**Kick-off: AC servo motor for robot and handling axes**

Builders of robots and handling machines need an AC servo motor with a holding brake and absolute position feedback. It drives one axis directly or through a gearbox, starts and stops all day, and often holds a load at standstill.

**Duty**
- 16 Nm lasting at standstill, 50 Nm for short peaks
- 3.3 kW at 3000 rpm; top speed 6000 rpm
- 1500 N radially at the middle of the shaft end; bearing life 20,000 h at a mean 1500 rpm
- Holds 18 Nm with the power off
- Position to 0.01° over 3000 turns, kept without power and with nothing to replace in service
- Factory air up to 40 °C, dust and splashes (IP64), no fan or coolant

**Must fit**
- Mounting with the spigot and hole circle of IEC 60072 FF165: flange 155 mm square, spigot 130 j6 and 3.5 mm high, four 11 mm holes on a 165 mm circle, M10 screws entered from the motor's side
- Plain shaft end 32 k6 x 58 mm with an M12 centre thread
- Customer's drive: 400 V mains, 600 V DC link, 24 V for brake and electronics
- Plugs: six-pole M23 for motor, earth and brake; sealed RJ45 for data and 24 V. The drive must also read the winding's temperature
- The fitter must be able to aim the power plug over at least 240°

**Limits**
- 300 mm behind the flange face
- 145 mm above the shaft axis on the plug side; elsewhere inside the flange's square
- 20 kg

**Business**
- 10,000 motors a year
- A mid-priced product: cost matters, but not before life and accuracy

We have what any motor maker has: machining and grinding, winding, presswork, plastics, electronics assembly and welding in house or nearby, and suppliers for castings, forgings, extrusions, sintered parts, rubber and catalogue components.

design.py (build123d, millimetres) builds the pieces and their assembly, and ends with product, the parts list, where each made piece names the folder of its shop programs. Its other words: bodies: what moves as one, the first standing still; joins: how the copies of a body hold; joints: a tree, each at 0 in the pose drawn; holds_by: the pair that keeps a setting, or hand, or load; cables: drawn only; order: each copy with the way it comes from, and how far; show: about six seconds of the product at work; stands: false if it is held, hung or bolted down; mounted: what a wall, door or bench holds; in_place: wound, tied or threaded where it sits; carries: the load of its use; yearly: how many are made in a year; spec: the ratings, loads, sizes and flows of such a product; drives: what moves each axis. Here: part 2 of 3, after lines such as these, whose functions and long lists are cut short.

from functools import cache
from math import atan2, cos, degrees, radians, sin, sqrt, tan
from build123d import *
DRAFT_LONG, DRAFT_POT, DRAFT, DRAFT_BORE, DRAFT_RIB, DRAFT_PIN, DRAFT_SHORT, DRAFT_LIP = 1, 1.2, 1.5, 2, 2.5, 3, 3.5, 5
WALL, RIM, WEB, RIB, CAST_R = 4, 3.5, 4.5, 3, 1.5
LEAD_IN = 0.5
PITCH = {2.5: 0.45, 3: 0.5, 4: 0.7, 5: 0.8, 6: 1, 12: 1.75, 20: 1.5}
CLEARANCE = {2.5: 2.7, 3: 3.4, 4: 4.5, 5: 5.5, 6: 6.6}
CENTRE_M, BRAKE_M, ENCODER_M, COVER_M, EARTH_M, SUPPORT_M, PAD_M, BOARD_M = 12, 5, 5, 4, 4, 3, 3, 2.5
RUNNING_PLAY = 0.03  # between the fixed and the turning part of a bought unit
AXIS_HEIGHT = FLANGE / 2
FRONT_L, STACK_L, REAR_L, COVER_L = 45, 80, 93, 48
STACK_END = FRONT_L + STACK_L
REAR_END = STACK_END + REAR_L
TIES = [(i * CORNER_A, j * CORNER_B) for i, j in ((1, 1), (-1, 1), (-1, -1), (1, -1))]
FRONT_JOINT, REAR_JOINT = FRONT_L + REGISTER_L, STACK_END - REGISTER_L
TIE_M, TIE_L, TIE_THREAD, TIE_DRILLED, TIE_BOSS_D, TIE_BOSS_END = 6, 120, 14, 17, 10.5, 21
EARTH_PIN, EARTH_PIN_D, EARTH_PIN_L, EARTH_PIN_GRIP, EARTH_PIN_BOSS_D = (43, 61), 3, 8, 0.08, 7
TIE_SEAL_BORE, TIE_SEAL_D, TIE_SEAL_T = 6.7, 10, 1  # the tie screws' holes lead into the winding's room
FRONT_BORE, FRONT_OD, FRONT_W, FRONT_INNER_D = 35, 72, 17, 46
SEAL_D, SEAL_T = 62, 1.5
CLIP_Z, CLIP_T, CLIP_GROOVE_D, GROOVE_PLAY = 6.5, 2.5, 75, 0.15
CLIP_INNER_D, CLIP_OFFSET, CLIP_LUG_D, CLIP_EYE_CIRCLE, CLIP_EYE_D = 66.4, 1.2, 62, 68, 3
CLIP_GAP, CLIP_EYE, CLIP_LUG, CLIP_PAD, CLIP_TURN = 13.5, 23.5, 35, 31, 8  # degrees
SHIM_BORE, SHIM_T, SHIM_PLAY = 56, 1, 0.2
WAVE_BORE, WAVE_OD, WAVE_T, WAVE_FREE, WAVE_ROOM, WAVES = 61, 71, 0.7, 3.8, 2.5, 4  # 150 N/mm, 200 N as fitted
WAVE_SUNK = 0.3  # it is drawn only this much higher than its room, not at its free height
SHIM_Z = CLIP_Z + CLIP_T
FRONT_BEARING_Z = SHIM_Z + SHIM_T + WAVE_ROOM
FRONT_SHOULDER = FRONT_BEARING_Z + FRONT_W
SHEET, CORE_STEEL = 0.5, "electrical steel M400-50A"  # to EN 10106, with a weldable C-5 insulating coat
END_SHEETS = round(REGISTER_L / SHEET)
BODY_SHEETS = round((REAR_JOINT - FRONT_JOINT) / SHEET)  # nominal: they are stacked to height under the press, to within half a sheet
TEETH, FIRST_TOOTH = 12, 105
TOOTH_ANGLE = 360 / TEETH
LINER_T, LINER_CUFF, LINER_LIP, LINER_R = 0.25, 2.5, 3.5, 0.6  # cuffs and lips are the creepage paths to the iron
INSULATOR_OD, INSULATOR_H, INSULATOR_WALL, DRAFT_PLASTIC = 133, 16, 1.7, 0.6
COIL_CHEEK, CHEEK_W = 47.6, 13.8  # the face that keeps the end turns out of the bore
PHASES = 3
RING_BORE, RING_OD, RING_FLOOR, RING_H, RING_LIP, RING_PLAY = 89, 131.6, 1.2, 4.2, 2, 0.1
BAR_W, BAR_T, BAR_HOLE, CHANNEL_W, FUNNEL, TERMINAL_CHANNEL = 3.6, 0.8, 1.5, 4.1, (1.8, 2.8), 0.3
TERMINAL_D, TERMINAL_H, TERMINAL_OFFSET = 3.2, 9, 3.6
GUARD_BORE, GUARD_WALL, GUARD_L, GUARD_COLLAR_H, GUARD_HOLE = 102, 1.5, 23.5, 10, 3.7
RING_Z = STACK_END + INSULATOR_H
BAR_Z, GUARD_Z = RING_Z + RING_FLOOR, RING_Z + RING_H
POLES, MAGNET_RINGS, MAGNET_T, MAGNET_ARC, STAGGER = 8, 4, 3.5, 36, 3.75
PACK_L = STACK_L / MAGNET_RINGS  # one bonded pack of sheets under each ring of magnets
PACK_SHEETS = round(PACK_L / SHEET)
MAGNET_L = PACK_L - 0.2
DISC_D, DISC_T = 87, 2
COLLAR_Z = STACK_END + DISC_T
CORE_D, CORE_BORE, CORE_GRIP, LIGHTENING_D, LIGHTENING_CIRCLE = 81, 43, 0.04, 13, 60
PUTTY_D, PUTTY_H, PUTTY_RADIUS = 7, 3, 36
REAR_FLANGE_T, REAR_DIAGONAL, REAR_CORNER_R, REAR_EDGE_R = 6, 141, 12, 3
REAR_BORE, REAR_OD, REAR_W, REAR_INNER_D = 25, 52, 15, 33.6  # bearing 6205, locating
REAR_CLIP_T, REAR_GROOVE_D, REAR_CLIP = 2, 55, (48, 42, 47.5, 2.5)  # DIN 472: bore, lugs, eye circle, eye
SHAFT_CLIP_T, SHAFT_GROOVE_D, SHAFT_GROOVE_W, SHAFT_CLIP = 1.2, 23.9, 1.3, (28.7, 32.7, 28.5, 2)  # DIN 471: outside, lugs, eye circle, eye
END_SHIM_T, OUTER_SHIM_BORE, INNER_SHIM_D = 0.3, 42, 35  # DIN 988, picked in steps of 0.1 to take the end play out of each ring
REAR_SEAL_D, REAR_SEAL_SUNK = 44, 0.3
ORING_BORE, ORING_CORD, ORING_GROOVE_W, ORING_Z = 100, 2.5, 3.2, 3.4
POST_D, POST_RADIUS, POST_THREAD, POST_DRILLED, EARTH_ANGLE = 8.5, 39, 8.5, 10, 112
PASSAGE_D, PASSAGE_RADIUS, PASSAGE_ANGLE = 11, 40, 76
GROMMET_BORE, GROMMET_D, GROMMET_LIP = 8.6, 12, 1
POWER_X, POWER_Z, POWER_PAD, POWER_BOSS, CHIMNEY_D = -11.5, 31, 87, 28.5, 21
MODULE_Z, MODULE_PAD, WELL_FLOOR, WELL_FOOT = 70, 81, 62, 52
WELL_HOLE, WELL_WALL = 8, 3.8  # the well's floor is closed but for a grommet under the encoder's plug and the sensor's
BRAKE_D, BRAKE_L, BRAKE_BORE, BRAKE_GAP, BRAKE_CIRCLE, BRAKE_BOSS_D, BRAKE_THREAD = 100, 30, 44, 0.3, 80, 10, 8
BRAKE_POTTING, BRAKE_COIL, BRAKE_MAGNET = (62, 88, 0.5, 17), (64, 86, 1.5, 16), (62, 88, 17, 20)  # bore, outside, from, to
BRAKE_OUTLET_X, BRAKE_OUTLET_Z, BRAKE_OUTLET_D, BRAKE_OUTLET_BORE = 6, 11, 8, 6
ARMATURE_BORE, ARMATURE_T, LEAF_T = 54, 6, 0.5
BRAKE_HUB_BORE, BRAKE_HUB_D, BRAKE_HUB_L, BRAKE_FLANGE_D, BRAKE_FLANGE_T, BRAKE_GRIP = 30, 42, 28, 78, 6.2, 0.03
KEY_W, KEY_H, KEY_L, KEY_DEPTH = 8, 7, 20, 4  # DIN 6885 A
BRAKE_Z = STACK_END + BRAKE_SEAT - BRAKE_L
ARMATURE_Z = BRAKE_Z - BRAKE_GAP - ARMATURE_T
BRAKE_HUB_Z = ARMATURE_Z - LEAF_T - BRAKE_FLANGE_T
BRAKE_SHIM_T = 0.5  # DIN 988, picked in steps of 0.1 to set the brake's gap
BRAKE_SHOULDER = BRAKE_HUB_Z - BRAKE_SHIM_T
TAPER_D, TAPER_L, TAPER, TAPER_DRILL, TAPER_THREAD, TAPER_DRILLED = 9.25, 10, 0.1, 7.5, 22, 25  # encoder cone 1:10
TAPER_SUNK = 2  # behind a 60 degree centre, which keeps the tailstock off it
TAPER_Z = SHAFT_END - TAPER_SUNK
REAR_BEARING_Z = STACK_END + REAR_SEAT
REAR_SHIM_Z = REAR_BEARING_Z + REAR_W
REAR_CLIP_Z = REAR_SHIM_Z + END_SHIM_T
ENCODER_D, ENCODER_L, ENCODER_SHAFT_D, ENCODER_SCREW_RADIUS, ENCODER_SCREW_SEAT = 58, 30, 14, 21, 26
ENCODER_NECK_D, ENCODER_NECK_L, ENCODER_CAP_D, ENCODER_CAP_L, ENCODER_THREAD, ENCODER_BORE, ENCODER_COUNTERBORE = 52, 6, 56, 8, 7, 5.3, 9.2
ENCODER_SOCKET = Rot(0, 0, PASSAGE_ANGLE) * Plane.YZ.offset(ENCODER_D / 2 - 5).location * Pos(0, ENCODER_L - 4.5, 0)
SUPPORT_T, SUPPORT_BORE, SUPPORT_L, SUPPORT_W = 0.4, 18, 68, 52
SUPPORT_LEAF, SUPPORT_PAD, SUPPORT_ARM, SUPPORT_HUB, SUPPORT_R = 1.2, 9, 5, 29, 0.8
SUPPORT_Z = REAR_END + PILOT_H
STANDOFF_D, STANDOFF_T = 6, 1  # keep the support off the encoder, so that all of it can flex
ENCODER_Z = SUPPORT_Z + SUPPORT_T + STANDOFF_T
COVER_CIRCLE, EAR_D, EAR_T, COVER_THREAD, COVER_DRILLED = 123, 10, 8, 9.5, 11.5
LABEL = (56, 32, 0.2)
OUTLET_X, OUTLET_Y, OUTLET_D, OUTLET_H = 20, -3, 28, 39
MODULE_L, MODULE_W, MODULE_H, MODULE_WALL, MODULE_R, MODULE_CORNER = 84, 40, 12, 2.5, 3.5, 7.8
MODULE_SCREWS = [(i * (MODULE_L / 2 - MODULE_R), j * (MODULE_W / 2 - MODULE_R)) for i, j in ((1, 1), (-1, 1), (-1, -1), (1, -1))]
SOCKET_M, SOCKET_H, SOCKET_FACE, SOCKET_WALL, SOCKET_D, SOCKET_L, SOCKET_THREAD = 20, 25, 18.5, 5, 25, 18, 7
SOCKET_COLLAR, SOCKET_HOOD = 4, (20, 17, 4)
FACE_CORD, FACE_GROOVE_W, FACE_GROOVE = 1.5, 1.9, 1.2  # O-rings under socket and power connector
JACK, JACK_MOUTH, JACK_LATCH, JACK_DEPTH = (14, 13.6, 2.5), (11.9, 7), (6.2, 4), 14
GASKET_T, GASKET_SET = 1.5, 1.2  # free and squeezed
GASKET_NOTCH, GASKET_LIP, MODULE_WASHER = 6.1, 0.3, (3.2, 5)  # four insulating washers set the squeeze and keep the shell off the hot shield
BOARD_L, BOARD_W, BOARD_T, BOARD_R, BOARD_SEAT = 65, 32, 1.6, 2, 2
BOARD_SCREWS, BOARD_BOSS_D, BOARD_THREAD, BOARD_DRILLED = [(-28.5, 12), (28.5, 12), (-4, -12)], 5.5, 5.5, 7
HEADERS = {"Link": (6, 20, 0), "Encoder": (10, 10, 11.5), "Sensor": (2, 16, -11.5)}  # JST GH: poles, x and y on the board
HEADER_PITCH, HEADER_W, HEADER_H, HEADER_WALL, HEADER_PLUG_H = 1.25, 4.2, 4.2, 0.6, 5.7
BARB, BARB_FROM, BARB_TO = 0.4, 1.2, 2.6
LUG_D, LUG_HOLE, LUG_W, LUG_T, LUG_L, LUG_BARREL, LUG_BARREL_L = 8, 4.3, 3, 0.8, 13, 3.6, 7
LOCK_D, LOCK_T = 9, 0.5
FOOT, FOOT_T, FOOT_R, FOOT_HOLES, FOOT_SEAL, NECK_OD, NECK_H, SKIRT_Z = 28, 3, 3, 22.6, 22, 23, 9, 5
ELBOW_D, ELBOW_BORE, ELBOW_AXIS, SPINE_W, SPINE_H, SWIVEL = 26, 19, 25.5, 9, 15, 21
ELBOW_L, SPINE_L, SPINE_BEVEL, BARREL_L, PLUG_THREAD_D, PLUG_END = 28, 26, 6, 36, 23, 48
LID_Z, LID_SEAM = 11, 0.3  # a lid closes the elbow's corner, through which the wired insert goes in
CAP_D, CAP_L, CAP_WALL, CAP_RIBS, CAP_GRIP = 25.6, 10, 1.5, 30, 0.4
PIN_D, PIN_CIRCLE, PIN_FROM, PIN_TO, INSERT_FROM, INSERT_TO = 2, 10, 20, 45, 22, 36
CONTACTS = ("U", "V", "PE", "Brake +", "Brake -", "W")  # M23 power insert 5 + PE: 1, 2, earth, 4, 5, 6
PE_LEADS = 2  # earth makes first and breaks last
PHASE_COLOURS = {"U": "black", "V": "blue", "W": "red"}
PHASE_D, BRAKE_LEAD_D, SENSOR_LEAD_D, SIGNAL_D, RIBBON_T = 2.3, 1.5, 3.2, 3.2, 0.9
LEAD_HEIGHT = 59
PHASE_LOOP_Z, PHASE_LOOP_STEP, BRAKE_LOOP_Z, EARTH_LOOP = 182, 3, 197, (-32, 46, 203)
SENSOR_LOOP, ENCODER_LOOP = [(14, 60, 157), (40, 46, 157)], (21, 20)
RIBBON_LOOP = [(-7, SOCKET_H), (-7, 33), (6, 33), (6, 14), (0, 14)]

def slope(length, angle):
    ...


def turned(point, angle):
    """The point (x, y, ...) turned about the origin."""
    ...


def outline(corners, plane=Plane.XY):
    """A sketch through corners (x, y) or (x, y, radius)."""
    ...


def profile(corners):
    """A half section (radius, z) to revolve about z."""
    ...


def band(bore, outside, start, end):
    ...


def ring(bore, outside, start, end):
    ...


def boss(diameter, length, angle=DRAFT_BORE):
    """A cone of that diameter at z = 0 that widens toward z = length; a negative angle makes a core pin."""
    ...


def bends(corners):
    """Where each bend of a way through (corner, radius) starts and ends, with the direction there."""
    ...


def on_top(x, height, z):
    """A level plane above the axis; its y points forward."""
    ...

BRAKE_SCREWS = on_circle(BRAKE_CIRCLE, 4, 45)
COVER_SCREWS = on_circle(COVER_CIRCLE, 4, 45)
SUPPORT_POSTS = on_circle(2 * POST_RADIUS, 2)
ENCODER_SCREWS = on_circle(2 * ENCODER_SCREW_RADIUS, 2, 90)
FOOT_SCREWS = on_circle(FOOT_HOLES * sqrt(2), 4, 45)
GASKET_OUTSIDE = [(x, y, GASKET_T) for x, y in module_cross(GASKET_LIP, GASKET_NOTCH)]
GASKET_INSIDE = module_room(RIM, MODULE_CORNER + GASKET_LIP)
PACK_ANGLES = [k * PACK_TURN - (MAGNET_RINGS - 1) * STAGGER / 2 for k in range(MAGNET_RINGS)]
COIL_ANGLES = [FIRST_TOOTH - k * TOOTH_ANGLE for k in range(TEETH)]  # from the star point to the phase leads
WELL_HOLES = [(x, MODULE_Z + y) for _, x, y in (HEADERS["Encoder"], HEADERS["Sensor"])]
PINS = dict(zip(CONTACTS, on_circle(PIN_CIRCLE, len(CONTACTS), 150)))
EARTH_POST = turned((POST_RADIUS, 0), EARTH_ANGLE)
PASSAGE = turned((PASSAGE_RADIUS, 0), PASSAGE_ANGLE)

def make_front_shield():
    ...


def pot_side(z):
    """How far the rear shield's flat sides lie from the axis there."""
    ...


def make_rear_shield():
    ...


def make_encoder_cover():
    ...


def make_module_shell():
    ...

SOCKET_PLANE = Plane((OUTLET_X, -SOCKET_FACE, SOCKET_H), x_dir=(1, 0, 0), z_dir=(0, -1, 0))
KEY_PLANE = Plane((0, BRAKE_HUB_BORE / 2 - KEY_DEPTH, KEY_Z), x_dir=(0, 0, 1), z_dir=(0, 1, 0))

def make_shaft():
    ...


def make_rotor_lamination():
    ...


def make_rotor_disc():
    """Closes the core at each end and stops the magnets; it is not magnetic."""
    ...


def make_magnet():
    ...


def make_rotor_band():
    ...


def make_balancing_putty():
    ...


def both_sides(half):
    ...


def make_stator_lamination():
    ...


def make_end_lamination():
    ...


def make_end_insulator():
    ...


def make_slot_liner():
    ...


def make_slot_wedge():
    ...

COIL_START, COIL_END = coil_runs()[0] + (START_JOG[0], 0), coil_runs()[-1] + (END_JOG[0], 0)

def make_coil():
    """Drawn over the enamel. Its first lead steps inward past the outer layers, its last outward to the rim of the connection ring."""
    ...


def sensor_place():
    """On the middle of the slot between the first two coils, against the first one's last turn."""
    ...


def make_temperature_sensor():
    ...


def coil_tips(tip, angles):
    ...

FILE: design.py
def link_arc():
    """From the end of a coil that lies along x, inward to the start of the next coil of its phase."""
    start, end = COIL_END, COIL_START.rotate(Axis.Z, -PHASES * TOOTH_ANGLE)
    middle = (start.normalized() + end.normalized()).normalized() * (start.length + end.length) / 2
    return Edge.make_three_point_arc(start, middle, end)


def star_arc():
    """Through the starts of a coil that lies along x and of the next two."""
    return Edge.make_three_point_arc(*coil_tips(COIL_START, [-k * TOOTH_ANGLE for k in range(PHASES)]))


def along_arc(arc, width):
    with BuildSketch() as strip:
        SlotArc(arc, width)
    return strip.sketch


def bar_holes(arc, count):
    return [tuple(arc @ (k / (count - 1)))[:2] for k in range(count)]


def bus_bar(arc, holes):
    with BuildPart() as bar:
        with BuildSketch():
            add(along_arc(arc, BAR_W))
            with Locations(*bar_holes(arc, holes)):
                Circle(BAR_HOLE / 2, mode=Mode.SUBTRACT)
        extrude(amount=BAR_T)
    return bar.part


def make_link_bar():
    return bus_bar(link_arc(), 2)


def make_star_bar():
    return bus_bar(star_arc(), PHASES)


TERMINAL = link_arc() @ (TERMINAL_OFFSET / link_arc().length)
LINK_ANGLES, TERMINAL_ANGLES = COIL_ANGLES[:-PHASES], COIL_ANGLES[:-PHASES - 1:-1]


def make_phase_terminal():
    """An eye for the coil's end, and an upright crimp barrel for the lead."""
    with BuildPart() as terminal:
        with BuildSketch():
            SlotCenterPoint((COIL_END + TERMINAL) / 2, TERMINAL, BAR_W)
            with Locations(COIL_END):
                Circle(BAR_HOLE / 2, mode=Mode.SUBTRACT)
        extrude(amount=BAR_T)
        with Locations(TERMINAL):
            Cylinder(TERMINAL_D / 2, TERMINAL_H, align=(Align.CENTER, Align.CENTER, Align.MIN))
    return terminal.part


def make_connection_ring():
    """It lies on the rear end insulator, with a lip inside its cheeks; each bar has a channel of its own."""
    bore, outer, lean = RING_BORE / 2, RING_OD / 2, slope(RING_H, DRAFT_LONG)
    lip = COIL_CHEEK - INSULATOR_WALL + slope(INSULATOR_H, DRAFT_PLASTIC) - RING_PLAY
    channels = [(link_arc(), LINK_ANGLES), (link_arc().trim(0, TERMINAL_CHANNEL), TERMINAL_ANGLES), (star_arc(), [FIRST_TOOTH])]
    with BuildPart() as carrier:
        revolve(profile([(bore, -RING_LIP), (lip - LEAD_IN, -RING_LIP), (lip, LEAD_IN - RING_LIP), (lip, 0), (outer, 0), (outer - lean, RING_H),
                         (bore + 2 * lean, RING_H)]), Axis.Z)
        with BuildSketch(Plane.XY.offset(RING_FLOOR)):
            for arc, angles in channels:
                for angle in angles:
                    add(along_arc(arc, CHANNEL_W), rotation=angle)
        extrude(amount=RING_H, mode=Mode.SUBTRACT)
        with Locations(*coil_tips(COIL_START, COIL_ANGLES), *coil_tips(COIL_END, COIL_ANGLES)):
            Cone(FUNNEL[1] / 2, FUNNEL[0] / 2, RING_FLOOR, align=(Align.CENTER, Align.CENTER, Align.MIN), mode=Mode.SUBTRACT)
        with Locations(sensor_place()):
            add(boss(GUARD_HOLE, RING_H, DRAFT_PLASTIC), mode=Mode.SUBTRACT)
    return carrier.part


def make_lead_guard():
    """The connection ring's lid. A collar stays each terminal and its lead, and a sleeve reaches over the brake's armature on to its body."""
    bore, outer, lip, lean = GUARD_BORE / 2, RING_OD / 2 - RING_PLAY, RING_BORE / 2, slope(GUARD_L, DRAFT_PLASTIC)
    inner, sleeve = lip - GUARD_WALL, bore + GUARD_WALL + lean
    with BuildPart() as guard:
        revolve(profile([(inner, -RING_LIP), (lip - LEAD_IN, -RING_LIP), (lip, LEAD_IN - RING_LIP), (lip, 0), (outer, 0), (outer, GUARD_WALL), (sleeve, GUARD_WALL, LEAD_IN),
                         (sleeve - lean, GUARD_L), (bore + lean, GUARD_L, LEAD_IN), (bore, GUARD_WALL, LEAD_IN), (inner + lean, GUARD_WALL)]), Axis.Z)
        with Locations(*[(x, y, GUARD_COLLAR_H) for x, y in coil_tips(TERMINAL, TERMINAL_ANGLES)]):
            add(boss(GUARD_HOLE + 2 * GUARD_WALL, GUARD_WALL - GUARD_COLLAR_H, DRAFT_LONG))
        with Locations(*coil_tips(TERMINAL, TERMINAL_ANGLES), sensor_place()):
            add(boss(GUARD_HOLE, GUARD_COLLAR_H, DRAFT_PLASTIC), mode=Mode.SUBTRACT)
    return guard.part


# ---- Sheet pieces and the board
def support_corners():
    x, y, pad = SUPPORT_L / 2, SUPPORT_W / 2, SUPPORT_PAD / 2
    half = both_sides([(x, -y, 2), (x, -pad, SUPPORT_R), (POST_RADIUS + pad, -pad, pad - 1)])
    return half + [turned(corner, 180) for corner in half]


def support_windows():
    """Four windows, which leave a leaf along each edge and a stiff cross between the corners."""
    x, y, pad, hub, arm = SUPPORT_L / 2 - SUPPORT_LEAF, SUPPORT_W / 2 - SUPPORT_LEAF, SUPPORT_PAD / 2, SUPPORT_HUB / 2, SUPPORT_ARM / 2
    side = both_sides([(hub, arm - hub * y / x, 2), (x, arm - y, SUPPORT_R)])
    top = both_sides([(hub, (arm - hub) * x / y, 2), (y, (arm - y) * x / y, SUPPORT_R), (y, -pad, SUPPORT_R), (ENCODER_SCREW_RADIUS - pad, -pad, pad - 1)])
    return [[turned(corner, angle) for corner in window] for window, angle in ((side, 0), (top, 90), (side, 180), (top, 270))]


def make_torque_support():
    """The leaves at the posts give along x, those at the encoder along y, and all along z; a torque only pulls and pushes them lengthwise."""
    with BuildPart() as support:
        with BuildSketch():
            add(outline(support_corners()))
            Circle(SUPPORT_BORE / 2, mode=Mode.SUBTRACT)
            for window in support_windows():
                add(outline(window), mode=Mode.SUBTRACT)
            with Locations(*SUPPORT_POSTS, *ENCODER_SCREWS):
                Circle(CLEARANCE[SUPPORT_M] / 2, mode=Mode.SUBTRACT)
        extrude(amount=SUPPORT_T)
    return support.part


def make_module_gasket():
    with BuildPart() as gasket:
        with BuildSketch():
            add(outline(GASKET_OUTSIDE))
            add(outline(GASKET_INSIDE), mode=Mode.SUBTRACT)
        extrude(amount=GASKET_T)
    return gasket.part


def make_rating_label():
    with BuildPart() as label:
        with BuildSketch():
            RectangleRounded(LABEL[0], LABEL[1], 2)
        extrude(amount=LABEL[2])
    return label.part


def make_signal_board():
    """It hangs face down in the module, so its y is the module's -y."""
    with BuildPart() as board:
        with BuildSketch():
            RectangleRounded(BOARD_L, BOARD_W, BOARD_R)
            with Locations(*[(x, -y) for x, y in BOARD_SCREWS]):
                Circle(CLEARANCE[BOARD_M] / 2, mode=Mode.SUBTRACT)
        extrude(amount=BOARD_T)
    return board.part


# ---- Bearings and their rings
def make_front_outer_ring():
    """With the balls and cage, between the two seals."""
    inner, seal, outer = FRONT_INNER_D / 2 + RUNNING_PLAY, SEAL_D / 2, FRONT_OD / 2
    with BuildPart() as race:
        revolve(profile([(inner, SEAL_T), (seal, SEAL_T), (seal, 0), (outer, 0, 1), (outer, FRONT_W, 1), (seal, FRONT_W), (seal, FRONT_W - SEAL_T), (inner, FRONT_W - SEAL_T)]), Axis.Z)
    return race.part


def inner_ring(bore, outside, width):
    with BuildPart() as race:
        revolve(profile([(bore / 2, 0, 1), (outside / 2, 0), (outside / 2, width), (bore / 2, width, 1)]), Axis.Z)
    return race.part


def make_front_inner_ring():
    return inner_ring(FRONT_BORE, FRONT_INNER_D, FRONT_W)


def make_bearing_seal():
    """Its back lies on z = 0; a shallow groove sets off the lip."""
    lip, face = FRONT_INNER_D / 2 + RUNNING_PLAY, SEAL_T - 0.2
    with BuildPart() as seal:
        revolve(profile([(lip, 0), (SEAL_D / 2, 0), (SEAL_D / 2, face), (lip + 2.6, face), (lip + 2, face - 0.4), (lip + 1.4, face), (lip, face, 0.4)]), Axis.Z)
    return seal.part


def make_rear_inner_ring():
    return inner_ring(REAR_BORE, REAR_INNER_D, REAR_W)


def make_rear_outer_ring():
    inner, seal, outer = REAR_INNER_D / 2 + RUNNING_PLAY, REAR_SEAL_D / 2, REAR_OD / 2
    with BuildPart() as race:
        revolve(profile([(inner, REAR_SEAL_SUNK), (seal, REAR_SEAL_SUNK), (seal, 0), (outer, 0, 1), (outer, REAR_W, 1), (seal, REAR_W),
                         (seal, REAR_W - REAR_SEAL_SUNK), (inner, REAR_W - REAR_SEAL_SUNK)]), Axis.Z)
    return race.part


def fan(half_angle, radius, turn=0):
    """A sector about +y."""
    return outline([(0, 0), *[turned((0, radius), turn + a) for a in (-half_angle, 0, half_angle)]])


def clip_lug(inner, outer, half_angle, turn=0):
    """A pad on a circlip, about +y, whose flanks run out into the ring."""
    run_out = 12
    with BuildSketch() as lug:
        with BuildLine():
            crest = CenterArc((0, 0), inner / 2, 90 + turn - half_angle, 2 * half_angle)
            root = CenterArc((0, 0), outer / 2, 90 + turn - half_angle - run_out, 2 * (half_angle + run_out))
            Line(crest @ 0, root @ 0)
            Line(crest @ 1, root @ 1)
        make_face()
    return lug.sketch


def bore_circlip(groove, inner, lug, eye_circle, eye, thickness, pad=0):
    with BuildPart() as clip:
        with BuildSketch():
            Circle(groove / 2)
            with Locations((0, CLIP_OFFSET)):
                Circle(inner / 2, mode=Mode.SUBTRACT)
            add(clip_lug(lug, groove - 1, CLIP_LUG))
            if pad:
                add(clip_lug(lug - 0.6, groove - 1, pad, 180))
            add(fan(CLIP_GAP, groove), mode=Mode.SUBTRACT)
            with Locations(*[turned((0, eye_circle / 2), a) for a in (-CLIP_EYE, CLIP_EYE)]):
                Circle(eye / 2, mode=Mode.SUBTRACT)
        extrude(amount=thickness)
    return clip.part


def make_front_circlip():
    return bore_circlip(CLIP_GROOVE_D, CLIP_INNER_D, CLIP_LUG_D, CLIP_EYE_CIRCLE, CLIP_EYE_D, CLIP_T, CLIP_PAD)


def make_rear_circlip():
    return bore_circlip(REAR_GROOVE_D, *REAR_CLIP, REAR_CLIP_T)


def make_shaft_circlip():
    outer, lug, eye_circle, eye = SHAFT_CLIP
    with BuildPart() as clip:
        with BuildSketch():
            with Locations((0, -0.6)):
                Circle(outer / 2)
            add(clip_lug(lug, SHAFT_GROOVE_D - 1, 22))
            Circle(SHAFT_GROOVE_D / 2, mode=Mode.SUBTRACT)
            add(fan(5, lug), mode=Mode.SUBTRACT)
            with Locations(*[turned((0, eye_circle / 2), a) for a in (-14, 14)]):
                Circle(eye / 2, mode=Mode.SUBTRACT)
        extrude(amount=SHAFT_CLIP_T)
    return clip.part


def shim(bore, outside, thickness):
    """DIN 988."""
    return ring(bore + SHIM_PLAY, outside - SHIM_PLAY, 0, thickness)


def make_wave_spring():
    swing, steps = (WAVE_ROOM + WAVE_SUNK - WAVE_T) / 2, 12
    with BuildPart() as spring:
        for wave in range(WAVES):
            sections = []
            for k in range(steps + 1):
                z = swing * sin(radians(360 * k / steps))
                sections.append(band(WAVE_BORE, WAVE_OD, z - WAVE_T / 2, z + WAVE_T / 2).rotate(Axis.Z, (wave + k / steps) * 360 / WAVES))
            loft(sections)
    return spring.part


# ---- Brake and encoder
def brake_outlet(diameter):
    """The leads' way up from the coil through the outer pole."""
    start = BRAKE_CIRCLE / 2 - 4
    with BuildPart() as outlet:
        with BuildSketch(on_top(BRAKE_OUTLET_X, start, BRAKE_OUTLET_Z)):
            Circle(diameter / 2)
        extrude(amount=BRAKE_D / 2 - start)
    return outlet.part


def make_brake_body():
    """Inner and outer pole, with the pole faces at z = 0."""
    with BuildPart() as body:
        revolve(band(BRAKE_BORE, BRAKE_D, 0, BRAKE_L), Axis.Z)
        chamfer(body.edges().filter_by(GeomType.CIRCLE).group_by(SortBy.RADIUS)[-1], LEAD_IN)
        revolve(band(*BRAKE_MAGNET[:2], 0, BRAKE_MAGNET[3]), Axis.Z, mode=Mode.SUBTRACT)
        add(brake_outlet(BRAKE_OUTLET_D), mode=Mode.SUBTRACT)
        with Locations(*[(x, y, BRAKE_L) for x, y in BRAKE_SCREWS]):
            Hole(BRAKE_M / 2, BRAKE_THREAD)
    return body.part


def make_brake_potting():
    with BuildPart() as potting:
        revolve(band(*BRAKE_POTTING), Axis.Z)
        add(brake_outlet(BRAKE_OUTLET_D))
        revolve(band(*BRAKE_COIL), Axis.Z, mode=Mode.SUBTRACT)
        add(brake_outlet(BRAKE_OUTLET_BORE), mode=Mode.SUBTRACT)
    return potting.part


def make_brake_coil():
    return ring(*BRAKE_COIL)


def make_brake_magnet():
    return ring(*BRAKE_MAGNET)


def make_brake_armature():
    return ring(ARMATURE_BORE, BRAKE_D, 0, ARMATURE_T)


def make_brake_leaf():
    return ring(ARMATURE_BORE + 2, BRAKE_FLANGE_D, 0, LEAF_T)


def make_brake_hub():
    bore, sleeve, flange = BRAKE_HUB_BORE / 2, BRAKE_HUB_D / 2, BRAKE_FLANGE_D / 2
    with BuildPart() as hub:
        revolve(profile([(bore, 1), (bore + 1, 0), (flange, 0), (flange, BRAKE_FLANGE_T), (sleeve, BRAKE_FLANGE_T), (sleeve, BRAKE_HUB_L), (bore, BRAKE_HUB_L)]), Axis.Z)
        Box(KEY_W + 0.04, bore - KEY_DEPTH + KEY_H + 0.3, BRAKE_HUB_L, align=(Align.CENTER, Align.MIN, Align.MIN), mode=Mode.SUBTRACT)
    return hub.part


def make_key():
    with BuildPart() as key:
        with BuildSketch():
            SlotOverall(KEY_L, KEY_W)
        extrude(amount=KEY_H)
    return key.part


def make_encoder_body():
    outer, neck, cap, bore = ENCODER_D / 2, ENCODER_NECK_D / 2, ENCODER_CAP_D / 2, ENCODER_SHAFT_D / 2 + RUNNING_PLAY
    with BuildPart() as body:
        revolve(profile([(bore, 0), (neck, 0), (neck, ENCODER_NECK_L), (outer, ENCODER_NECK_L + outer - neck), (outer, ENCODER_L - ENCODER_CAP_L),
                         (cap, ENCODER_L - ENCODER_CAP_L), (cap, ENCODER_L, CAST_R), (bore, ENCODER_L)]), Axis.Z)
        with Locations(ENCODER_SOCKET):
            add(header_plug("Encoder"), mode=Mode.SUBTRACT)
        with Locations(*ENCODER_SCREWS):
            Hole(SUPPORT_M / 2, ENCODER_THREAD)
    return body.part


def make_encoder_shaft():
    mouth, outer, cone, neck = TAPER_Z - ENCODER_Z, ENCODER_SHAFT_D / 2, TAPER_L - 1, TAPER_SUNK + 1
    bore, head = ENCODER_BORE / 2, ENCODER_COUNTERBORE / 2
    with BuildPart() as shaft:
        revolve(profile([(bore, mouth - cone), ((TAPER_D - TAPER * cone) / 2, mouth - cone), ((TAPER_D + TAPER * neck) / 2, mouth + neck), (outer, mouth + neck),
                         (outer, ENCODER_L), (head, ENCODER_L), (head, ENCODER_SCREW_SEAT), (bore, ENCODER_SCREW_SEAT)]), Axis.Z)
    return shaft.part


# ---- Connectors
BARREL = Plane((0, 0, ELBOW_AXIS), x_dir=(1, 0, 0), z_dir=(0, -1, 0))
LID = Plane((0, ELBOW_D / 2, LID_Z), x_dir=(1, 0, 0), z_dir=(0, 1, 1))


def make_connector_foot():
    with BuildPart() as foot:
        with BuildSketch():
            RectangleRounded(FOOT, FOOT, FOOT_R)
            with Locations(*FOOT_SCREWS):
                Circle(CLEARANCE[PAD_M] / 2, mode=Mode.SUBTRACT)
        extrude(amount=FOOT_T)
        revolve(band(FOOT_SEAL, FOOT_SEAL + 2 * FACE_GROOVE_W, 0, FACE_GROOVE), Axis.Z, mode=Mode.SUBTRACT)
        revolve(band(0, ELBOW_D - 1, FOOT_T, SKIRT_Z), Axis.Z)
        revolve(band(0, NECK_OD, FOOT_T, NECK_H), Axis.Z)
        Hole(ELBOW_BORE / 2)
    return foot.part


def mitred(diameter, start, end):
    """Two rounds that meet in a mitre: one upright from z = start, one along the barrel to end."""
    mitre = Plane((0, 0, ELBOW_AXIS), z_dir=(0, -1, 1))
    with BuildPart() as barrel:
        with BuildSketch(BARREL.offset(end)):
            Circle(diameter / 2)
        extrude(amount=-end - diameter)
        split(bisect_by=mitre, keep=Keep.TOP)
    with BuildPart() as elbow:
        revolve(band(0, diameter, start, ELBOW_AXIS + diameter), Axis.Z)
        split(bisect_by=mitre, keep=Keep.BOTTOM)
        add(barrel.part)
    return elbow.part


@cache
def elbow_shell():
    """The elbow with its lid."""
    top = ELBOW_AXIS + SPINE_H
    with BuildPart() as elbow:
        add(mitred(ELBOW_D, SKIRT_Z + RUNNING_PLAY, ELBOW_L))
        # A flat spine runs up the front and along the top
        front, tail = ELBOW_D / 2 + 0.3, -SPINE_L
        spine = [(0, NECK_H), (front, NECK_H), (front, top), (0, top), (tail, ELBOW_AXIS + front), (tail, ELBOW_AXIS), (0, ELBOW_AXIS)]
        extrude(outline(spine, Plane.YZ), amount=SPINE_W / 2, both=True)
        split(bisect_by=Plane((0, front, top - SPINE_BEVEL), z_dir=(0, 1, 1)), keep=Keep.BOTTOM)
        for diameter, end in ((ELBOW_D - 1, BARREL_L), (PLUG_THREAD_D, PLUG_END)):
            with BuildSketch(BARREL.offset(end)):
                Circle(diameter / 2)
            extrude(amount=ELBOW_D / 2 - end)
        add(mitred(ELBOW_BORE, SKIRT_Z, PLUG_END), mode=Mode.SUBTRACT)
        revolve(band(0, NECK_OD + 2 * RUNNING_PLAY, SKIRT_Z, NECK_H + RUNNING_PLAY), Axis.Z, mode=Mode.SUBTRACT)
    return elbow.part


def make_connector_elbow():
    with BuildPart() as elbow:
        add(elbow_shell())
        split(bisect_by=LID, keep=Keep.BOTTOM)
    return elbow.part


def lid_seam():
    with BuildPart() as seam:
        with BuildSketch(LID):
            Circle(2 * ELBOW_D)
        extrude(amount=LID_SEAM)
        add(mitred(ELBOW_D - 2 * LID_SEAM, SKIRT_Z, ELBOW_L), mode=Mode.SUBTRACT)
    return seam.part


def make_connector_lid():
    with BuildPart() as lid:
        add(elbow_shell())
        split(bisect_by=LID, keep=Keep.TOP)
        add(lid_seam(), mode=Mode.SUBTRACT)
    return lid.part


def make_connector_insert():
    with BuildPart() as insert:
        with BuildSketch():
            Circle(ELBOW_BORE / 2)
            with Locations(*PINS.values()):
                Circle(PIN_D / 2, mode=Mode.SUBTRACT)
            with Locations((0, ELBOW_BORE / 2)):
                Rectangle(2, 3, mode=Mode.SUBTRACT)  # keys the plug
        extrude(amount=INSERT_TO - INSERT_FROM)
    return insert.part


def connector_pin(length):
    with BuildPart() as pin:
        revolve(profile([(0, 0), (PIN_D / 2, 0), (PIN_D / 2, length, 0.8), (0, length)]), Axis.Z)
    return pin.part


def make_dust_cap():
    outer, inner = CAP_D / 2, (PLUG_THREAD_D - CAP_GRIP) / 2
    with BuildPart() as cap:
        revolve(profile([(0, 0), (inner, 0), (inner, CAP_WALL - CAP_L), (outer, CAP_WALL - CAP_L), (outer, CAP_WALL), (0, CAP_WALL)]), Axis.Z)
        with PolarLocations(outer, CAP_RIBS):
            Cylinder(0.8, 2 * CAP_WALL)
    return cap.part

def make_signal_socket():
    """The sealed shell; its collar bears at z = 0."""
    thread, groove, collar = SOCKET_M / 2, SOCKET_M / 2 + FACE_GROOVE_W, SOCKET_D / 2
    with BuildPart() as socket:
        revolve(profile([(0, -SOCKET_THREAD), (thread, -SOCKET_THREAD), (thread, FACE_GROOVE), (groove, FACE_GROOVE), (groove, 0), (collar, 0),
                         (collar, SOCKET_COLLAR), (0, SOCKET_COLLAR)]), Axis.Z)
        with BuildSketch(Plane.XY.offset(SOCKET_COLLAR)):
            RectangleRounded(*SOCKET_HOOD)
        extrude(amount=SOCKET_L - SOCKET_COLLAR)
        with BuildSketch():
            RectangleRounded(*JACK)
        extrude(amount=SOCKET_L, both=True, mode=Mode.SUBTRACT)
    return socket.part


def make_signal_jack():
    """RJ45 to IEC 60603-7."""
    with BuildPart() as jack:
        with BuildSketch(Plane.XY.offset(-SOCKET_THREAD)):
            RectangleRounded(*JACK)
        extrude(amount=SOCKET_THREAD + SOCKET_L)
        with BuildSketch(Plane.XY.offset(SOCKET_L)):
            Rectangle(*JACK_MOUTH)
            with Locations((0, JACK_LATCH[1])):
                Rectangle(*JACK_LATCH)
        extrude(amount=-JACK_DEPTH, mode=Mode.SUBTRACT)
    return jack.part


def header_plug(name):
    """A crimp housing; the rib on one side keys it, the barb on the other latches it."""
    side = HEADER_WALL - HEADER_W / 2
    with BuildPart() as plug:
        with BuildSketch():
            Rectangle((HEADERS[name][0] + 1) * HEADER_PITCH, HEADER_W - 2 * HEADER_WALL)
            Rectangle(2 * HEADER_PITCH, HEADER_W / 2, align=(Align.CENTER, Align.MIN))
        extrude(amount=HEADER_PLUG_H)
        extrude(outline([(side, BARB_FROM), (side, BARB_TO), (side - BARB, BARB_TO)], Plane.YZ), amount=HEADER_PITCH, both=True)
    return plug.part


def header(name):
    with BuildPart() as socket:
        Box((HEADERS[name][0] + 2.6) * HEADER_PITCH, HEADER_W, HEADER_H, align=(Align.CENTER, Align.CENTER, Align.MIN))
        with Locations((0, 0, HEADER_WALL)):
            add(header_plug(name), mode=Mode.SUBTRACT)
    return socket.part


def grommet(bore, hole, outside, wall):
    with BuildPart() as part:
        revolve(profile([(bore / 2, GROMMET_LIP, GROMMET_LIP), (outside / 2, GROMMET_LIP), (outside / 2, 0), (hole / 2, 0), (hole / 2, -wall), (outside / 2, -wall),
                         (outside / 2, -wall - GROMMET_LIP), (bore / 2, -wall - GROMMET_LIP, GROMMET_LIP)]), Axis.Z)
    return part.part


def make_grommet():
    return grommet(GROMMET_BORE, PASSAGE_D - 2 * slope(WEB + 1, DRAFT_LIP), GROMMET_D, WEB)


def make_well_grommet():
    return grommet(SIGNAL_D, WELL_HOLE, WELL_HOLE + GROMMET_LIP, WELL_WALL)


def make_earth_lug():
    with BuildPart() as lug:
        with BuildSketch():
            Circle(LUG_D / 2)
            Rectangle(LUG_L - LUG_BARREL_L / 2, LUG_W, align=(Align.MIN, Align.CENTER))
            Circle(LUG_HOLE / 2, mode=Mode.SUBTRACT)
        extrude(amount=LUG_T)
        with BuildSketch(Plane.YZ.offset(LUG_L)):
            with Locations((0, LUG_BARREL / 2 + 0.1)):
                Circle(LUG_BARREL / 2)
        extrude(amount=-LUG_BARREL_L)
    return lug.part


# ---- Standard parts
CAP_HEADS = {2.5: (4.5, 2), 3: (5.5, 2.5), 4: (7, 3), 5: (8.5, 4), 6: (10, 5)}  # ISO 4762: head, key


def cap_screw(size, length):
    head, key = CAP_HEADS[size]
    edge = size / 10
    with BuildPart() as screw:
        revolve(profile([(0, -length), (size / 2 - edge, -length), (size / 2, edge - length), (size / 2, 0), (head / 2, 0), (head / 2, size - edge), (head / 2 - edge, size), (0, size)]), Axis.Z)
        with BuildSketch(Plane.XY.offset(size)):
            RegularPolygon(key / 2, 6, major_radius=False)
        extrude(amount=-0.55 * size, mode=Mode.SUBTRACT)
    return screw.part


def make_earth_pin():
    """ISO 8752, drawn nearly as far sprung in as it sits."""
    outside, wall = EARTH_PIN_D + EARTH_PIN_GRIP, EARTH_PIN_D / 5
    with BuildPart() as pin:
        revolve(band(outside - 2 * wall, outside, -EARTH_PIN_L / 2, EARTH_PIN_L / 2), Axis.Z)
        chamfer(pin.edges().filter_by(GeomType.CIRCLE).group_by(SortBy.RADIUS)[-1], wall / 2)
        Box(outside, wall / 2, EARTH_PIN_L, align=(Align.MIN, Align.CENTER, Align.CENTER), mode=Mode.SUBTRACT)
    return pin.part


def o_ring(bore, cord):
    with BuildPart() as seal:
        Torus((bore + cord) / 2, cord / 2)
    return seal.part


SCREWS = {"Tie screw": (TIE_M, TIE_L), "Brake screw": (BRAKE_M, 30), "Encoder screw": (ENCODER_M, 50), "Support screw": (SUPPORT_M, 6), "Earth screw": (EARTH_M, 8),
          "Cover screw": (COVER_M, 16), "Connector screw": (PAD_M, 10), "Module screw": (PAD_M, 20), "Board screw": (BOARD_M, 6)}

# ---- Places
MOTOR = Plane((0, 0, AXIS_HEIGHT), x_dir=(-1, 0, 0), z_dir=(0, 1, 0)).location
FLIP = Rot(180, 0, 0)
POWER = MOTOR * on_top(POWER_X, POWER_PAD, STACK_END + POWER_Z).location
ELBOW = POWER * Rot(0, 0, -SWIVEL)
PLUG = ELBOW * BARREL.location
MODULE = MOTOR * on_top(0, MODULE_PAD + GASKET_SET, STACK_END + MODULE_Z).location
SOCKET = MODULE * SOCKET_PLANE.location
BOARD = MODULE * Pos(0, 0, BOARD_SEAT) * FLIP
HEADER_AT = {name: BOARD * (Pos(x, y, 0) * FLIP if name == "Link" else Pos(x, y, BOARD_T)) for name, (_, x, y) in HEADERS.items()}
PLUG_AT = {name: place * Pos(0, 0, HEADER_WALL) for name, place in HEADER_AT.items()}
ENCODER_PLUG = MOTOR * Pos(0, 0, ENCODER_Z) * ENCODER_SOCKET
EARTH_WAY = (PASSAGE[0] - 2.8, PASSAGE[1] - 1.4)  # beside the encoder's lead
LUG = MOTOR * Pos(*EARTH_POST, SUPPORT_Z) * Rot(0, 0, degrees(atan2(EARTH_WAY[1] - EARTH_POST[1], EARTH_WAY[0] - EARTH_POST[0])))


def at(z, x=0, y=0, turn=0):
    return MOTOR * Pos(x, y, z) * Rot(0, 0, turn)


def spot(place, x, y, z):
    return (place * Pos(x, y, z)).position


if __name__ == "__main__":
    stator_sheet, rotor_sheet, magnet, coil = make_stator_lamination(), make_rotor_lamination(), make_magnet(), make_coil()
    insulator, liner, wedge, putty = make_end_insulator(), make_slot_liner(), make_slot_wedge(), make_balancing_putty()
    end_sheet, disc, link, terminal = make_end_lamination(), make_rotor_disc(), make_link_bar(), make_phase_terminal()
    seal, earth_pin, pin = make_bearing_seal(), make_earth_pin(), connector_pin(PIN_TO - PIN_FROM)
    well_grommet, module_washer = make_well_grommet(), ring(*MODULE_WASHER, 0, GASKET_SET)
    tie_seal, spacer = ring(TIE_SEAL_BORE, TIE_SEAL_D, 0, TIE_SEAL_T), shim(SUPPORT_M, STANDOFF_D, STANDOFF_T)
    screw = {name: cap_screw(*size) for name, size in SCREWS.items()}
    assembly = Compound(children=[
        at(0) * make_front_shield(),  # Front shield-1
        *[at(FRONT_JOINT + k * SHEET) * stator_sheet for k in range(BODY_SHEETS)],  # Stator lamination
        *[at(z + k * SHEET) * end_sheet for z in (FRONT_L, REAR_JOINT) for k in range(END_SHEETS)],  # End lamination
        at(FRONT_L) * FLIP * insulator,  # End insulator-1
        at(STACK_END) * insulator,  # End insulator-2
        *[at(FRONT_L - LINER_CUFF, turn=a + TOOTH_ANGLE / 2) * liner for a in COIL_ANGLES],  # Slot liner
        *[at(FRONT_L, turn=a) * coil for a in COIL_ANGLES],  # Coil
        *[at(FRONT_L, turn=a + TOOTH_ANGLE / 2) * wedge for a in COIL_ANGLES],  # Slot wedge
        at(STACK_END, *sensor_place()) * make_temperature_sensor(),  # Temperature sensor-1
        at(RING_Z) * make_connection_ring(),  # Connection ring-1
        *[at(BAR_Z, turn=a) * link for a in LINK_ANGLES],  # Link bar
        at(BAR_Z, turn=FIRST_TOOTH) * make_star_bar(),  # Star bar-1
        *[at(BAR_Z, turn=a) * terminal for a in TERMINAL_ANGLES],  # Phase terminal
        at(GUARD_Z) * make_lead_guard(),  # Lead guard-1
        *[at(z, *EARTH_PIN) * earth_pin for z in (FRONT_JOINT, REAR_JOINT)],  # Earth pin
        at(STACK_END) * make_rear_shield(),  # Rear shield-1
        *[at(REAR_JOINT + REAR_FLANGE_T, x, y) * tie_seal for x, y in TIES],  # Sealing washer
        *[at(REAR_JOINT + REAR_FLANGE_T + TIE_SEAL_T, x, y) * screw["Tie screw"] for x, y in TIES],  # Tie screw
        at(0) * make_shaft(),  # Shaft-1
        *[at(z) * disc for z in (STACK_END, FRONT_L - DISC_T)],  # Rotor disc
        *[at(STACK_END - r * PACK_L - (k + 1) * SHEET, turn=a) * rotor_sheet for r, a in enumerate(PACK_ANGLES) for k in range(PACK_SHEETS)],  # Rotor lamination
        *[at(STACK_END - r * PACK_L - MAGNET_L, turn=a + 360 * p / POLES - MAGNET_ARC / 2) * magnet for r, a in enumerate(PACK_ANGLES) for p in range(POLES)],  # Magnet
        at(FRONT_L) * make_rotor_band(),  # Rotor band-1
        at(COLLAR_Z, *turned((PUTTY_RADIUS, 0), 180 / POLES)) * putty,  # Balancing putty-1
        at(FRONT_L - DISC_T, *turned((-PUTTY_RADIUS, 0), 180 / POLES)) * FLIP * putty,  # Balancing putty-2
        at(FRONT_BEARING_Z) * make_front_outer_ring(),  # Front outer ring-1
        at(FRONT_BEARING_Z) * make_front_inner_ring(),  # Front inner ring-1
        at(FRONT_BEARING_Z + SEAL_T) * FLIP * seal,  # Bearing seal-1
        at(FRONT_SHOULDER - SEAL_T) * seal,  # Bearing seal-2
        at(FRONT_BEARING_Z - WAVE_ROOM / 2) * make_wave_spring(),  # Wave spring-1
        at(SHIM_Z) * shim(SHIM_BORE, FRONT_OD, SHIM_T),  # Shim-1
        at(CLIP_Z, turn=CLIP_TURN) * make_front_circlip(),  # Front circlip-1
        at(REAR_BEARING_Z) * make_rear_outer_ring(),  # Rear outer ring-1
        at(REAR_BEARING_Z) * make_rear_inner_ring(),  # Rear inner ring-1
        at(REAR_SHIM_Z) * shim(OUTER_SHIM_BORE, REAR_OD, END_SHIM_T),  # Outer shim-1
        at(REAR_SHIM_Z) * shim(REAR_BORE, INNER_SHIM_D, END_SHIM_T),  # Inner shim-1
        at(REAR_CLIP_Z) * make_rear_circlip(),  # Rear circlip-1
        at(REAR_CLIP_Z) * make_shaft_circlip(),  # Shaft circlip-1
        MOTOR * KEY_PLANE.location * make_key(),  # Key-1
        at(BRAKE_SHOULDER) * shim(BRAKE_HUB_BORE, BRAKE_HUB_D, BRAKE_SHIM_T),  # Brake shim-1
        at(BRAKE_HUB_Z) * make_brake_hub(),  # Brake hub-1
        at(ARMATURE_Z - LEAF_T) * make_brake_leaf(),  # Brake leaf-1
        at(ARMATURE_Z) * make_brake_armature(),  # Brake armature-1
        at(BRAKE_Z) * make_brake_body(),  # Brake body-1
        at(BRAKE_Z) * make_brake_potting(),  # Brake potting-1
        at(BRAKE_Z) * make_brake_coil(),  # Brake coil-1
        at(BRAKE_Z) * make_brake_magnet(),  # Brake magnet-1
        *[at(REAR_END, x, y) * screw["Brake screw"] for x, y in BRAKE_SCREWS],  # Brake screw
        at(SUPPORT_Z) * make_torque_support(),  # Torque support-1
        *[at(SUPPORT_Z + SUPPORT_T, x, y) * spacer for x, y in ENCODER_SCREWS],  # Support spacer
        at(ENCODER_Z) * make_encoder_body(),  # Encoder body-1
        at(ENCODER_Z) * make_encoder_shaft(),  # Encoder shaft-1
        at(ENCODER_Z + ENCODER_SCREW_SEAT) * screw["Encoder screw"],  # Encoder screw-1
        *[at(SUPPORT_Z, x, y) * FLIP * screw["Support screw"] for x, y in ENCODER_SCREWS],  # Support screw
        *[at(SUPPORT_Z + SUPPORT_T, x, y) * screw["Support screw"] for x, y in SUPPORT_POSTS],  # Support screw
        at(REAR_END, *PASSAGE) * make_grommet(),  # Grommet-1
        *[MOTOR * on_top(x, pot_side(z), STACK_END + z).location * well_grommet for x, z in WELL_HOLES],  # Well grommet
        LUG * make_earth_lug(),  # Earth lug-1
        at(SUPPORT_Z + LUG_T, *EARTH_POST) * ring(LUG_HOLE, LOCK_D, 0, LOCK_T),  # Earth washer-1
        at(SUPPORT_Z + LUG_T + LOCK_T, *EARTH_POST) * screw["Earth screw"],  # Earth screw-1
        at(REAR_END + ORING_Z) * o_ring(ORING_BORE, ORING_CORD),  # Cover O-ring-1
        at(REAR_END) * make_encoder_cover(),  # Encoder cover-1
        *[at(REAR_END + EAR_T, x, y) * screw["Cover screw"] for x, y in COVER_SCREWS],  # Cover screw
        POWER * Pos(0, 0, FACE_GROOVE / 2) * o_ring(FOOT_SEAL, FACE_CORD),  # Connector O-ring-1
        POWER * make_connector_foot(),  # Connector foot-1
        *[POWER * Pos(x, y, FOOT_T) * screw["Connector screw"] for x, y in FOOT_SCREWS],  # Connector screw
        ELBOW * make_connector_elbow(),  # Connector elbow-1
        ELBOW * make_connector_lid(),  # Connector lid-1
        PLUG * Pos(0, 0, INSERT_FROM) * make_connector_insert(),  # Connector insert-1
        *[PLUG * Pos(*PINS[name], PIN_FROM) * pin for name in CONTACTS if name != "PE"],  # Connector pin
        PLUG * Pos(*PINS["PE"], PIN_FROM) * connector_pin(PIN_TO + PE_LEADS - PIN_FROM),  # Earth contact-1
        PLUG * Pos(0, 0, PLUG_END) * make_dust_cap(),  # Dust cap-1
        MODULE * Pos(0, 0, -(GASKET_T + GASKET_SET) / 2) * make_module_gasket(),  # Module gasket-1
        *[MODULE * Pos(x, y, -GASKET_SET) * module_washer for x, y in MODULE_SCREWS],  # Module washer
        MODULE * make_module_shell(),  # Module shell-1
        MODULE * Pos(0, 0, BOARD_SEAT) * FLIP * make_signal_board(),  # Signal board-1
        *[MODULE * Pos(x, y, BOARD_SEAT - BOARD_T) * FLIP * screw["Board screw"] for x, y in BOARD_SCREWS],  # Board screw
        HEADER_AT["Link"] * header("Link"),  # Link header-1
        HEADER_AT["Encoder"] * header("Encoder"),  # Encoder header-1
        HEADER_AT["Sensor"] * header("Sensor"),  # Sensor header-1
        PLUG_AT["Link"] * header_plug("Link"),  # Link plug-1
        *[place * header_plug("Encoder") for place in (PLUG_AT["Encoder"], ENCODER_PLUG)],  # Encoder plug
        PLUG_AT["Sensor"] * header_plug("Sensor"),  # Sensor plug-1
        SOCKET * make_signal_socket(),  # Signal socket-1
        SOCKET * make_signal_jack(),  # Signal jack-1
        SOCKET * Pos(0, 0, FACE_GROOVE / 2) * o_ring(SOCKET_M, FACE_CORD),  # Socket O-ring-1
        *[MODULE * Pos(x, y, MODULE_H) * screw["Module screw"] for x, y in MODULE_SCREWS],  # Module screw
        at(STACK_END + REAR_L / 2, -pot_side(REAR_L / 2)) * Rot(0, DRAFT_LONG - 90, 0) * make_rating_label(),  # Rating label-1
    ])


# ---- The product
FRONT, BACK, UP, DOWN = [0, -1, 0], [0, 1, 0], [0, 0, 1], [0, 0, -1]


def copies(name, count, first=1):
    return [f"{name}-{k}" for k in range(first, first + count)]


def put(names, way, travel):
    return {"put": [names] if isinstance(names, str) else names, "from": list(way), "travel": travel}


def stacked(name, sheets, way):
    return {"group": name, "steps": [{"put": sheets[:1]}, *[put(sheet, way, 2) for sheet in sheets[1:]]]}


def heading(place, x, y, z):
    return spot(place, x, y, z) - place.position


def made(folder, material, finish, **more):
    return {"folder": folder, "material": material, "finish": finish, **more}


def bought(name, material, finish, grams, **more):
    return {"bought": name, "material": material, "finish": finish, "grams": grams, **more}


def inside_threads(size, places, start, end):
    return [{"male": False, "d": size, "pitch": PITCH[size], "from": [x, y, start], "to": [x, y, end]} for x, y in places]


def cable(diameter, colour, corners, ends_on="housing"):
    """A lead in the housing, bent at three diameters round the corners of its way; its last bend goes with the body that it ends on."""
    stations = [(corners[0], (corners[1] - corners[0]).normalized())]
    for start, into, end, out in bends([(corner, 3.05 * diameter) for corner in corners]):
        stations += [(start, into), (end, out)]
    stations.append((corners[-1], (corners[-1] - corners[-2]).normalized()))
    bodies = ["housing"] * (len(stations) - 3) + [ends_on] * 3
    return {"d": diameter, "finish": f"{colour} plastic",
            "through": [[body, [round(v, 2) for v in point], [round(v, 3) for v in way]] for body, (point, way) in zip(bodies, stations)]}


def to_pin(name, z):
    """From z along the top of the guard, up the chimney and round the elbow to a contact's crimp."""
    x, y = PINS[name]
    riser = spot(ELBOW, x, y, ELBOW_AXIS + y)
    height = AXIS_HEIGHT + LEAD_HEIGHT + riser.Y - POWER.position.Y
    return [Vector(riser.X, z, height), Vector(riser.X, riser.Y, height), riser, spot(PLUG, x, y, PIN_FROM)]


def phase_lead(k, name):
    """Back from its terminal, round the brake, and forward again to the chimney."""
    z = PHASE_LOOP_Z + k * PHASE_LOOP_STEP
    loop = [spot(at(z, turn=angle), *TERMINAL) for angle in TERMINAL_ANGLES[k:0:-1] or TERMINAL_ANGLES[:1]]
    return cable(PHASE_D, PHASE_COLOURS[name], [spot(at(BAR_Z + TERMINAL_H, turn=TERMINAL_ANGLES[k]), *TERMINAL), *loop, *to_pin(name, z)], "elbow")


def brake_lead(name, side, colour):
    way = to_pin(name, BRAKE_LOOP_Z)
    x, z, height = BRAKE_OUTLET_X + side * BRAKE_LEAD_D, BRAKE_Z + BRAKE_OUTLET_Z, way[0].Z - AXIS_HEIGHT
    start = spot(MOTOR, x, sqrt((BRAKE_COIL[1] / 2) ** 2 - x * x), z)
    return cable(BRAKE_LEAD_D, colour, [start, spot(MOTOR, x, height, z), spot(MOTOR, x, height, BRAKE_LOOP_Z), *way], "elbow")


def earth_lead():
    behind = EARTH_LOOP[2]
    return cable(PHASE_D, "#9cc020", [spot(LUG, LUG_L, 0, LUG_BARREL / 2), spot(MOTOR, *EARTH_WAY, SUPPORT_Z + LUG_BARREL / 2), spot(MOTOR, *EARTH_WAY, behind),
                                      spot(MOTOR, *EARTH_LOOP), *to_pin("PE", behind)], "elbow")


def sensor_lead():
    """Two insulated cores; both of the sensor's sleeves run on over them, into the module's well."""
    (x, z), (far, low, _) = WELL_HOLES[1], SENSOR_LOOP[-1]
    way = [(*sensor_place(), STACK_END), (*sensor_place(), SENSOR_LOOP[0][2]), *SENSOR_LOOP, (far, low, STACK_END + z), (x, LEAD_HEIGHT, STACK_END + z)]
    return cable(SENSOR_LEAD_D, "brown", [*[spot(MOTOR, *corner) for corner in way], spot(PLUG_AT["Sensor"], 0, 0, HEADER_PLUG_H)])


def encoder_lead():
    """Its plug passes the rear shield's wall end first."""
    start, plug, way = spot(ENCODER_PLUG, 0, 0, HEADER_PLUG_H), spot(PLUG_AT["Encoder"], 0, 0, HEADER_PLUG_H), spot(MOTOR, *PASSAGE, 0)
    far, high = way.X - ENCODER_LOOP[0], way.Z + ENCODER_LOOP[1]
    loop = [Vector(x, plug.Y, z) for x, z in ((way.X, way.Z), (far, way.Z), (far, high), (plug.X, high))]
    return cable(SIGNAL_D, "grey", [start, Vector(way.X, start.Y, way.Z), *loop, plug])


def link_lead():
    """The socket's six-way ribbon."""
    loop = [spot(MODULE, OUTLET_X, y, z) for y, z in RIBBON_LOOP]
    return cable(RIBBON_T, "green", [spot(SOCKET, 0, 0, -SOCKET_THREAD), *loop, spot(PLUG_AT["Link"], 0, 0, HEADER_PLUG_H)])


STATOR_SHEETS, ROTOR_SHEETS = copies("Stator lamination", BODY_SHEETS), copies("Rotor lamination", MAGNET_RINGS * PACK_SHEETS)
STACK = [*copies("End lamination", END_SHEETS), *STATOR_SHEETS, *copies("End lamination", END_SHEETS, END_SHEETS + 1)]
PACKS = [ROTOR_SHEETS[k * PACK_SHEETS:(k + 1) * PACK_SHEETS] for k in range(MAGNET_RINGS)]
LINKS, TERMINALS = copies("Link bar", len(LINK_ANGLES)), copies("Phase terminal", PHASES)
MAGNETS, COILS = copies("Magnet", POLES * MAGNET_RINGS), copies("Coil", TEETH)
LINERS, WEDGES = copies("Slot liner", TEETH), copies("Slot wedge", TEETH)
STALL_TORQUE, PEAK_TORQUE, TOP_RPM, RADIAL_LOAD = 16, 50, 6000, 1500
RATED_WATTS = 3300  # 10.5 Nm at 3000 rpm and 7.4 A; to keep the absolute encoder cool, lasting duty is held 10% under that, at 9.4 Nm
ARMATURE = ["Brake hub-1", "Brake leaf-1", "Brake armature-1"]
INSERT = ["Connector insert-1", *copies("Connector pin", len(CONTACTS) - 1), "Earth contact-1"]
FRONT_BEARING = "deep-groove ball bearing 6207-2RS, 35 x 72 x 17"
BRAKE = "permanent-magnet holding brake 22 Nm, 24 V 22 W"
ENCODER = "inductive absolute encoder, 16 bit x 4096 turns, EnDat, 5 V 0.6 W, 58 mm, taper shaft"
CONNECTOR = "M23 swivelling angled power connector, 6 poles, 630 V 30 A"
SIGNAL_SOCKET = "RJ45 panel socket IP67 with 24 V contacts and pigtail, M20 x 1.5"

product = {
    "name": "AC servo motor 1FK7083, 16 Nm, with brake and absolute encoder",
    "yearly": 10000,
    "pieces": {
        "Front shield": made("front_shield", "aluminium A380", "aluminium"),
        "Rear shield": made("rear_shield", "aluminium A380", "aluminium"),
        "Encoder cover": made("encoder_cover", "aluminium A380", "aluminium"),
        "Module shell": made("module_shell", "aluminium A380", "aluminium"),
        "Shaft": made("shaft", "steel C45", "steel"),
        # All laminations come from one strip, bought with its insulating coat
        "Stator lamination": made("stator_lamination", CORE_STEEL, "steel"),
        "End lamination": made("end_lamination", CORE_STEEL, "steel"),
        "Rotor lamination": made("rotor_lamination", CORE_STEEL, "steel"),
        "Rotor disc": made("rotor_disc", "stainless steel 304", "stainless steel"),
        "Connection ring": made("connection_ring", "PPS-GF40", "black plastic"),
        "Lead guard": made("lead_guard", "PPS-GF40", "black plastic"),
        "Link bar": made("link_bar", "copper", "tin"),
        "Star bar": made("star_bar", "copper", "tin"),
        "End insulator": made("end_insulator", "PPS-GF40", "black plastic"),
        "Slot liner": made("slot_liner", "PET", "white plastic", flexible=True),  # springy film of 0.25, which is faced with aramid paper for class F
        "Slot wedge": made("slot_wedge", "phenolic laminate", "#b08a4a plastic"),
        "Coil": made("coil", "copper", "copper", flexible=True),
        "Torque support": made("torque_support", "stainless spring steel 301", "stainless steel"),
        "Module gasket": made("module_gasket", "rubber FKM", "black rubber"),
        "Signal board": made("signal_board", "FR4", "green plastic"),
        "Rating label": made("rating_label", "PET", "#d8dadc plastic"),
        "Magnet": bought(f"NdFeB arc magnet N38SH, R{CORE_D / 2} x {MAGNET_T} x {MAGNET_L}, {MAGNET_ARC} degrees", "NdFeB", "nickel", 14),
        "Rotor band": bought("resin-impregnated glass banding tape 0.3 mm", "glass fibre", "#d9cf9a plastic", 12),
        "Balancing putty": bought("two-part epoxy balancing putty", "epoxy", "#4f7f5f plastic", 0.3),
        "Temperature sensor": bought("winding temperature sensor KTY84-130 with lead, in two aramid-polyester shrink sleeves, reinforced insulation to IEC 61800-5-1", "PET", "#e0c040 plastic", 0.3),
        "Phase terminal": bought("upright crimp terminal 1.5 mm2 with a solder eye", "copper", "tin", 0.5),
        "Front outer ring": bought(FRONT_BEARING, "bearing steel 100Cr6", "steel", 200),
        "Front inner ring": bought(FRONT_BEARING, "bearing steel 100Cr6", "steel", 82),
        "Bearing seal": bought(FRONT_BEARING, "rubber NBR", "#14529e rubber", 4),
        "Wave spring": bought(f"wave spring washer {WAVE_BORE} x {WAVE_OD} x {WAVE_T}, {WAVE_FREE} high when free", "spring steel", "blackened steel", 6, flexible=True),
        "Shim": bought("shim ring DIN 988 56 x 72 x 1", "steel DC01", "#85878b paint", 12),
        "Front circlip": bought("internal circlip 72 x 2.5 for a DIN 472 groove", "spring steel", "blackened steel", 20, flexible=True),
        "Rear outer ring": {"bought": "BEARING 6205"},  # sealed on both sides, to keep its grease off brake and encoder
        "Rear inner ring": {"bought": "BEARING 6205"},
        "Rear circlip": bought("internal circlip DIN 472 52 x 2", "spring steel", "blackened steel", 8, flexible=True),
        "Shaft circlip": bought("external circlip DIN 471 25 x 1.2", "spring steel", "blackened steel", 2, flexible=True),
        "Outer shim": bought(f"shim ring DIN 988 {OUTER_SHIM_BORE} x {REAR_OD} x {END_SHIM_T}", "steel DC01", "steel", 1.7),
        "Inner shim": bought(f"shim ring DIN 988 {REAR_BORE} x {INNER_SHIM_D} x {END_SHIM_T}", "steel DC01", "steel", 1.1),
        "Brake shim": bought(f"shim ring DIN 988 {BRAKE_HUB_BORE} x {BRAKE_HUB_D} x {BRAKE_SHIM_T}", "steel DC01", "steel", 2.6),
        "Support spacer": bought(f"shim ring DIN 988 {SUPPORT_M} x {STANDOFF_D} x {STANDOFF_T}", "steel DC01", "steel", 0.15),
        "Sealing washer": bought(f"bonded sealing washer {TIE_SEAL_BORE} x {TIE_SEAL_D} x {TIE_SEAL_T}, steel with an FKM lip", "steel DC01", "zinc steel", 0.3),
        "Module washer": bought(f"insulating washer {MODULE_WASHER[0]} x {MODULE_WASHER[1]} x {GASKET_SET}", "phenolic laminate", "#b08a4a plastic", 0.03),
        "Earth washer": {"bought": f"DIN137 M{EARTH_M}"},
        "Key": bought("parallel key DIN 6885 A 8 x 7 x 20", "steel C45", "steel", 8),
        "Brake body": bought(BRAKE, "mild steel S235", "zinc steel", 1000, threads=inside_threads(BRAKE_M, BRAKE_SCREWS, BRAKE_L, BRAKE_L - BRAKE_THREAD)),
        "Brake potting": bought(BRAKE, "epoxy", "black plastic", 20),
        "Brake coil": bought(BRAKE, "copper", "copper", 260),
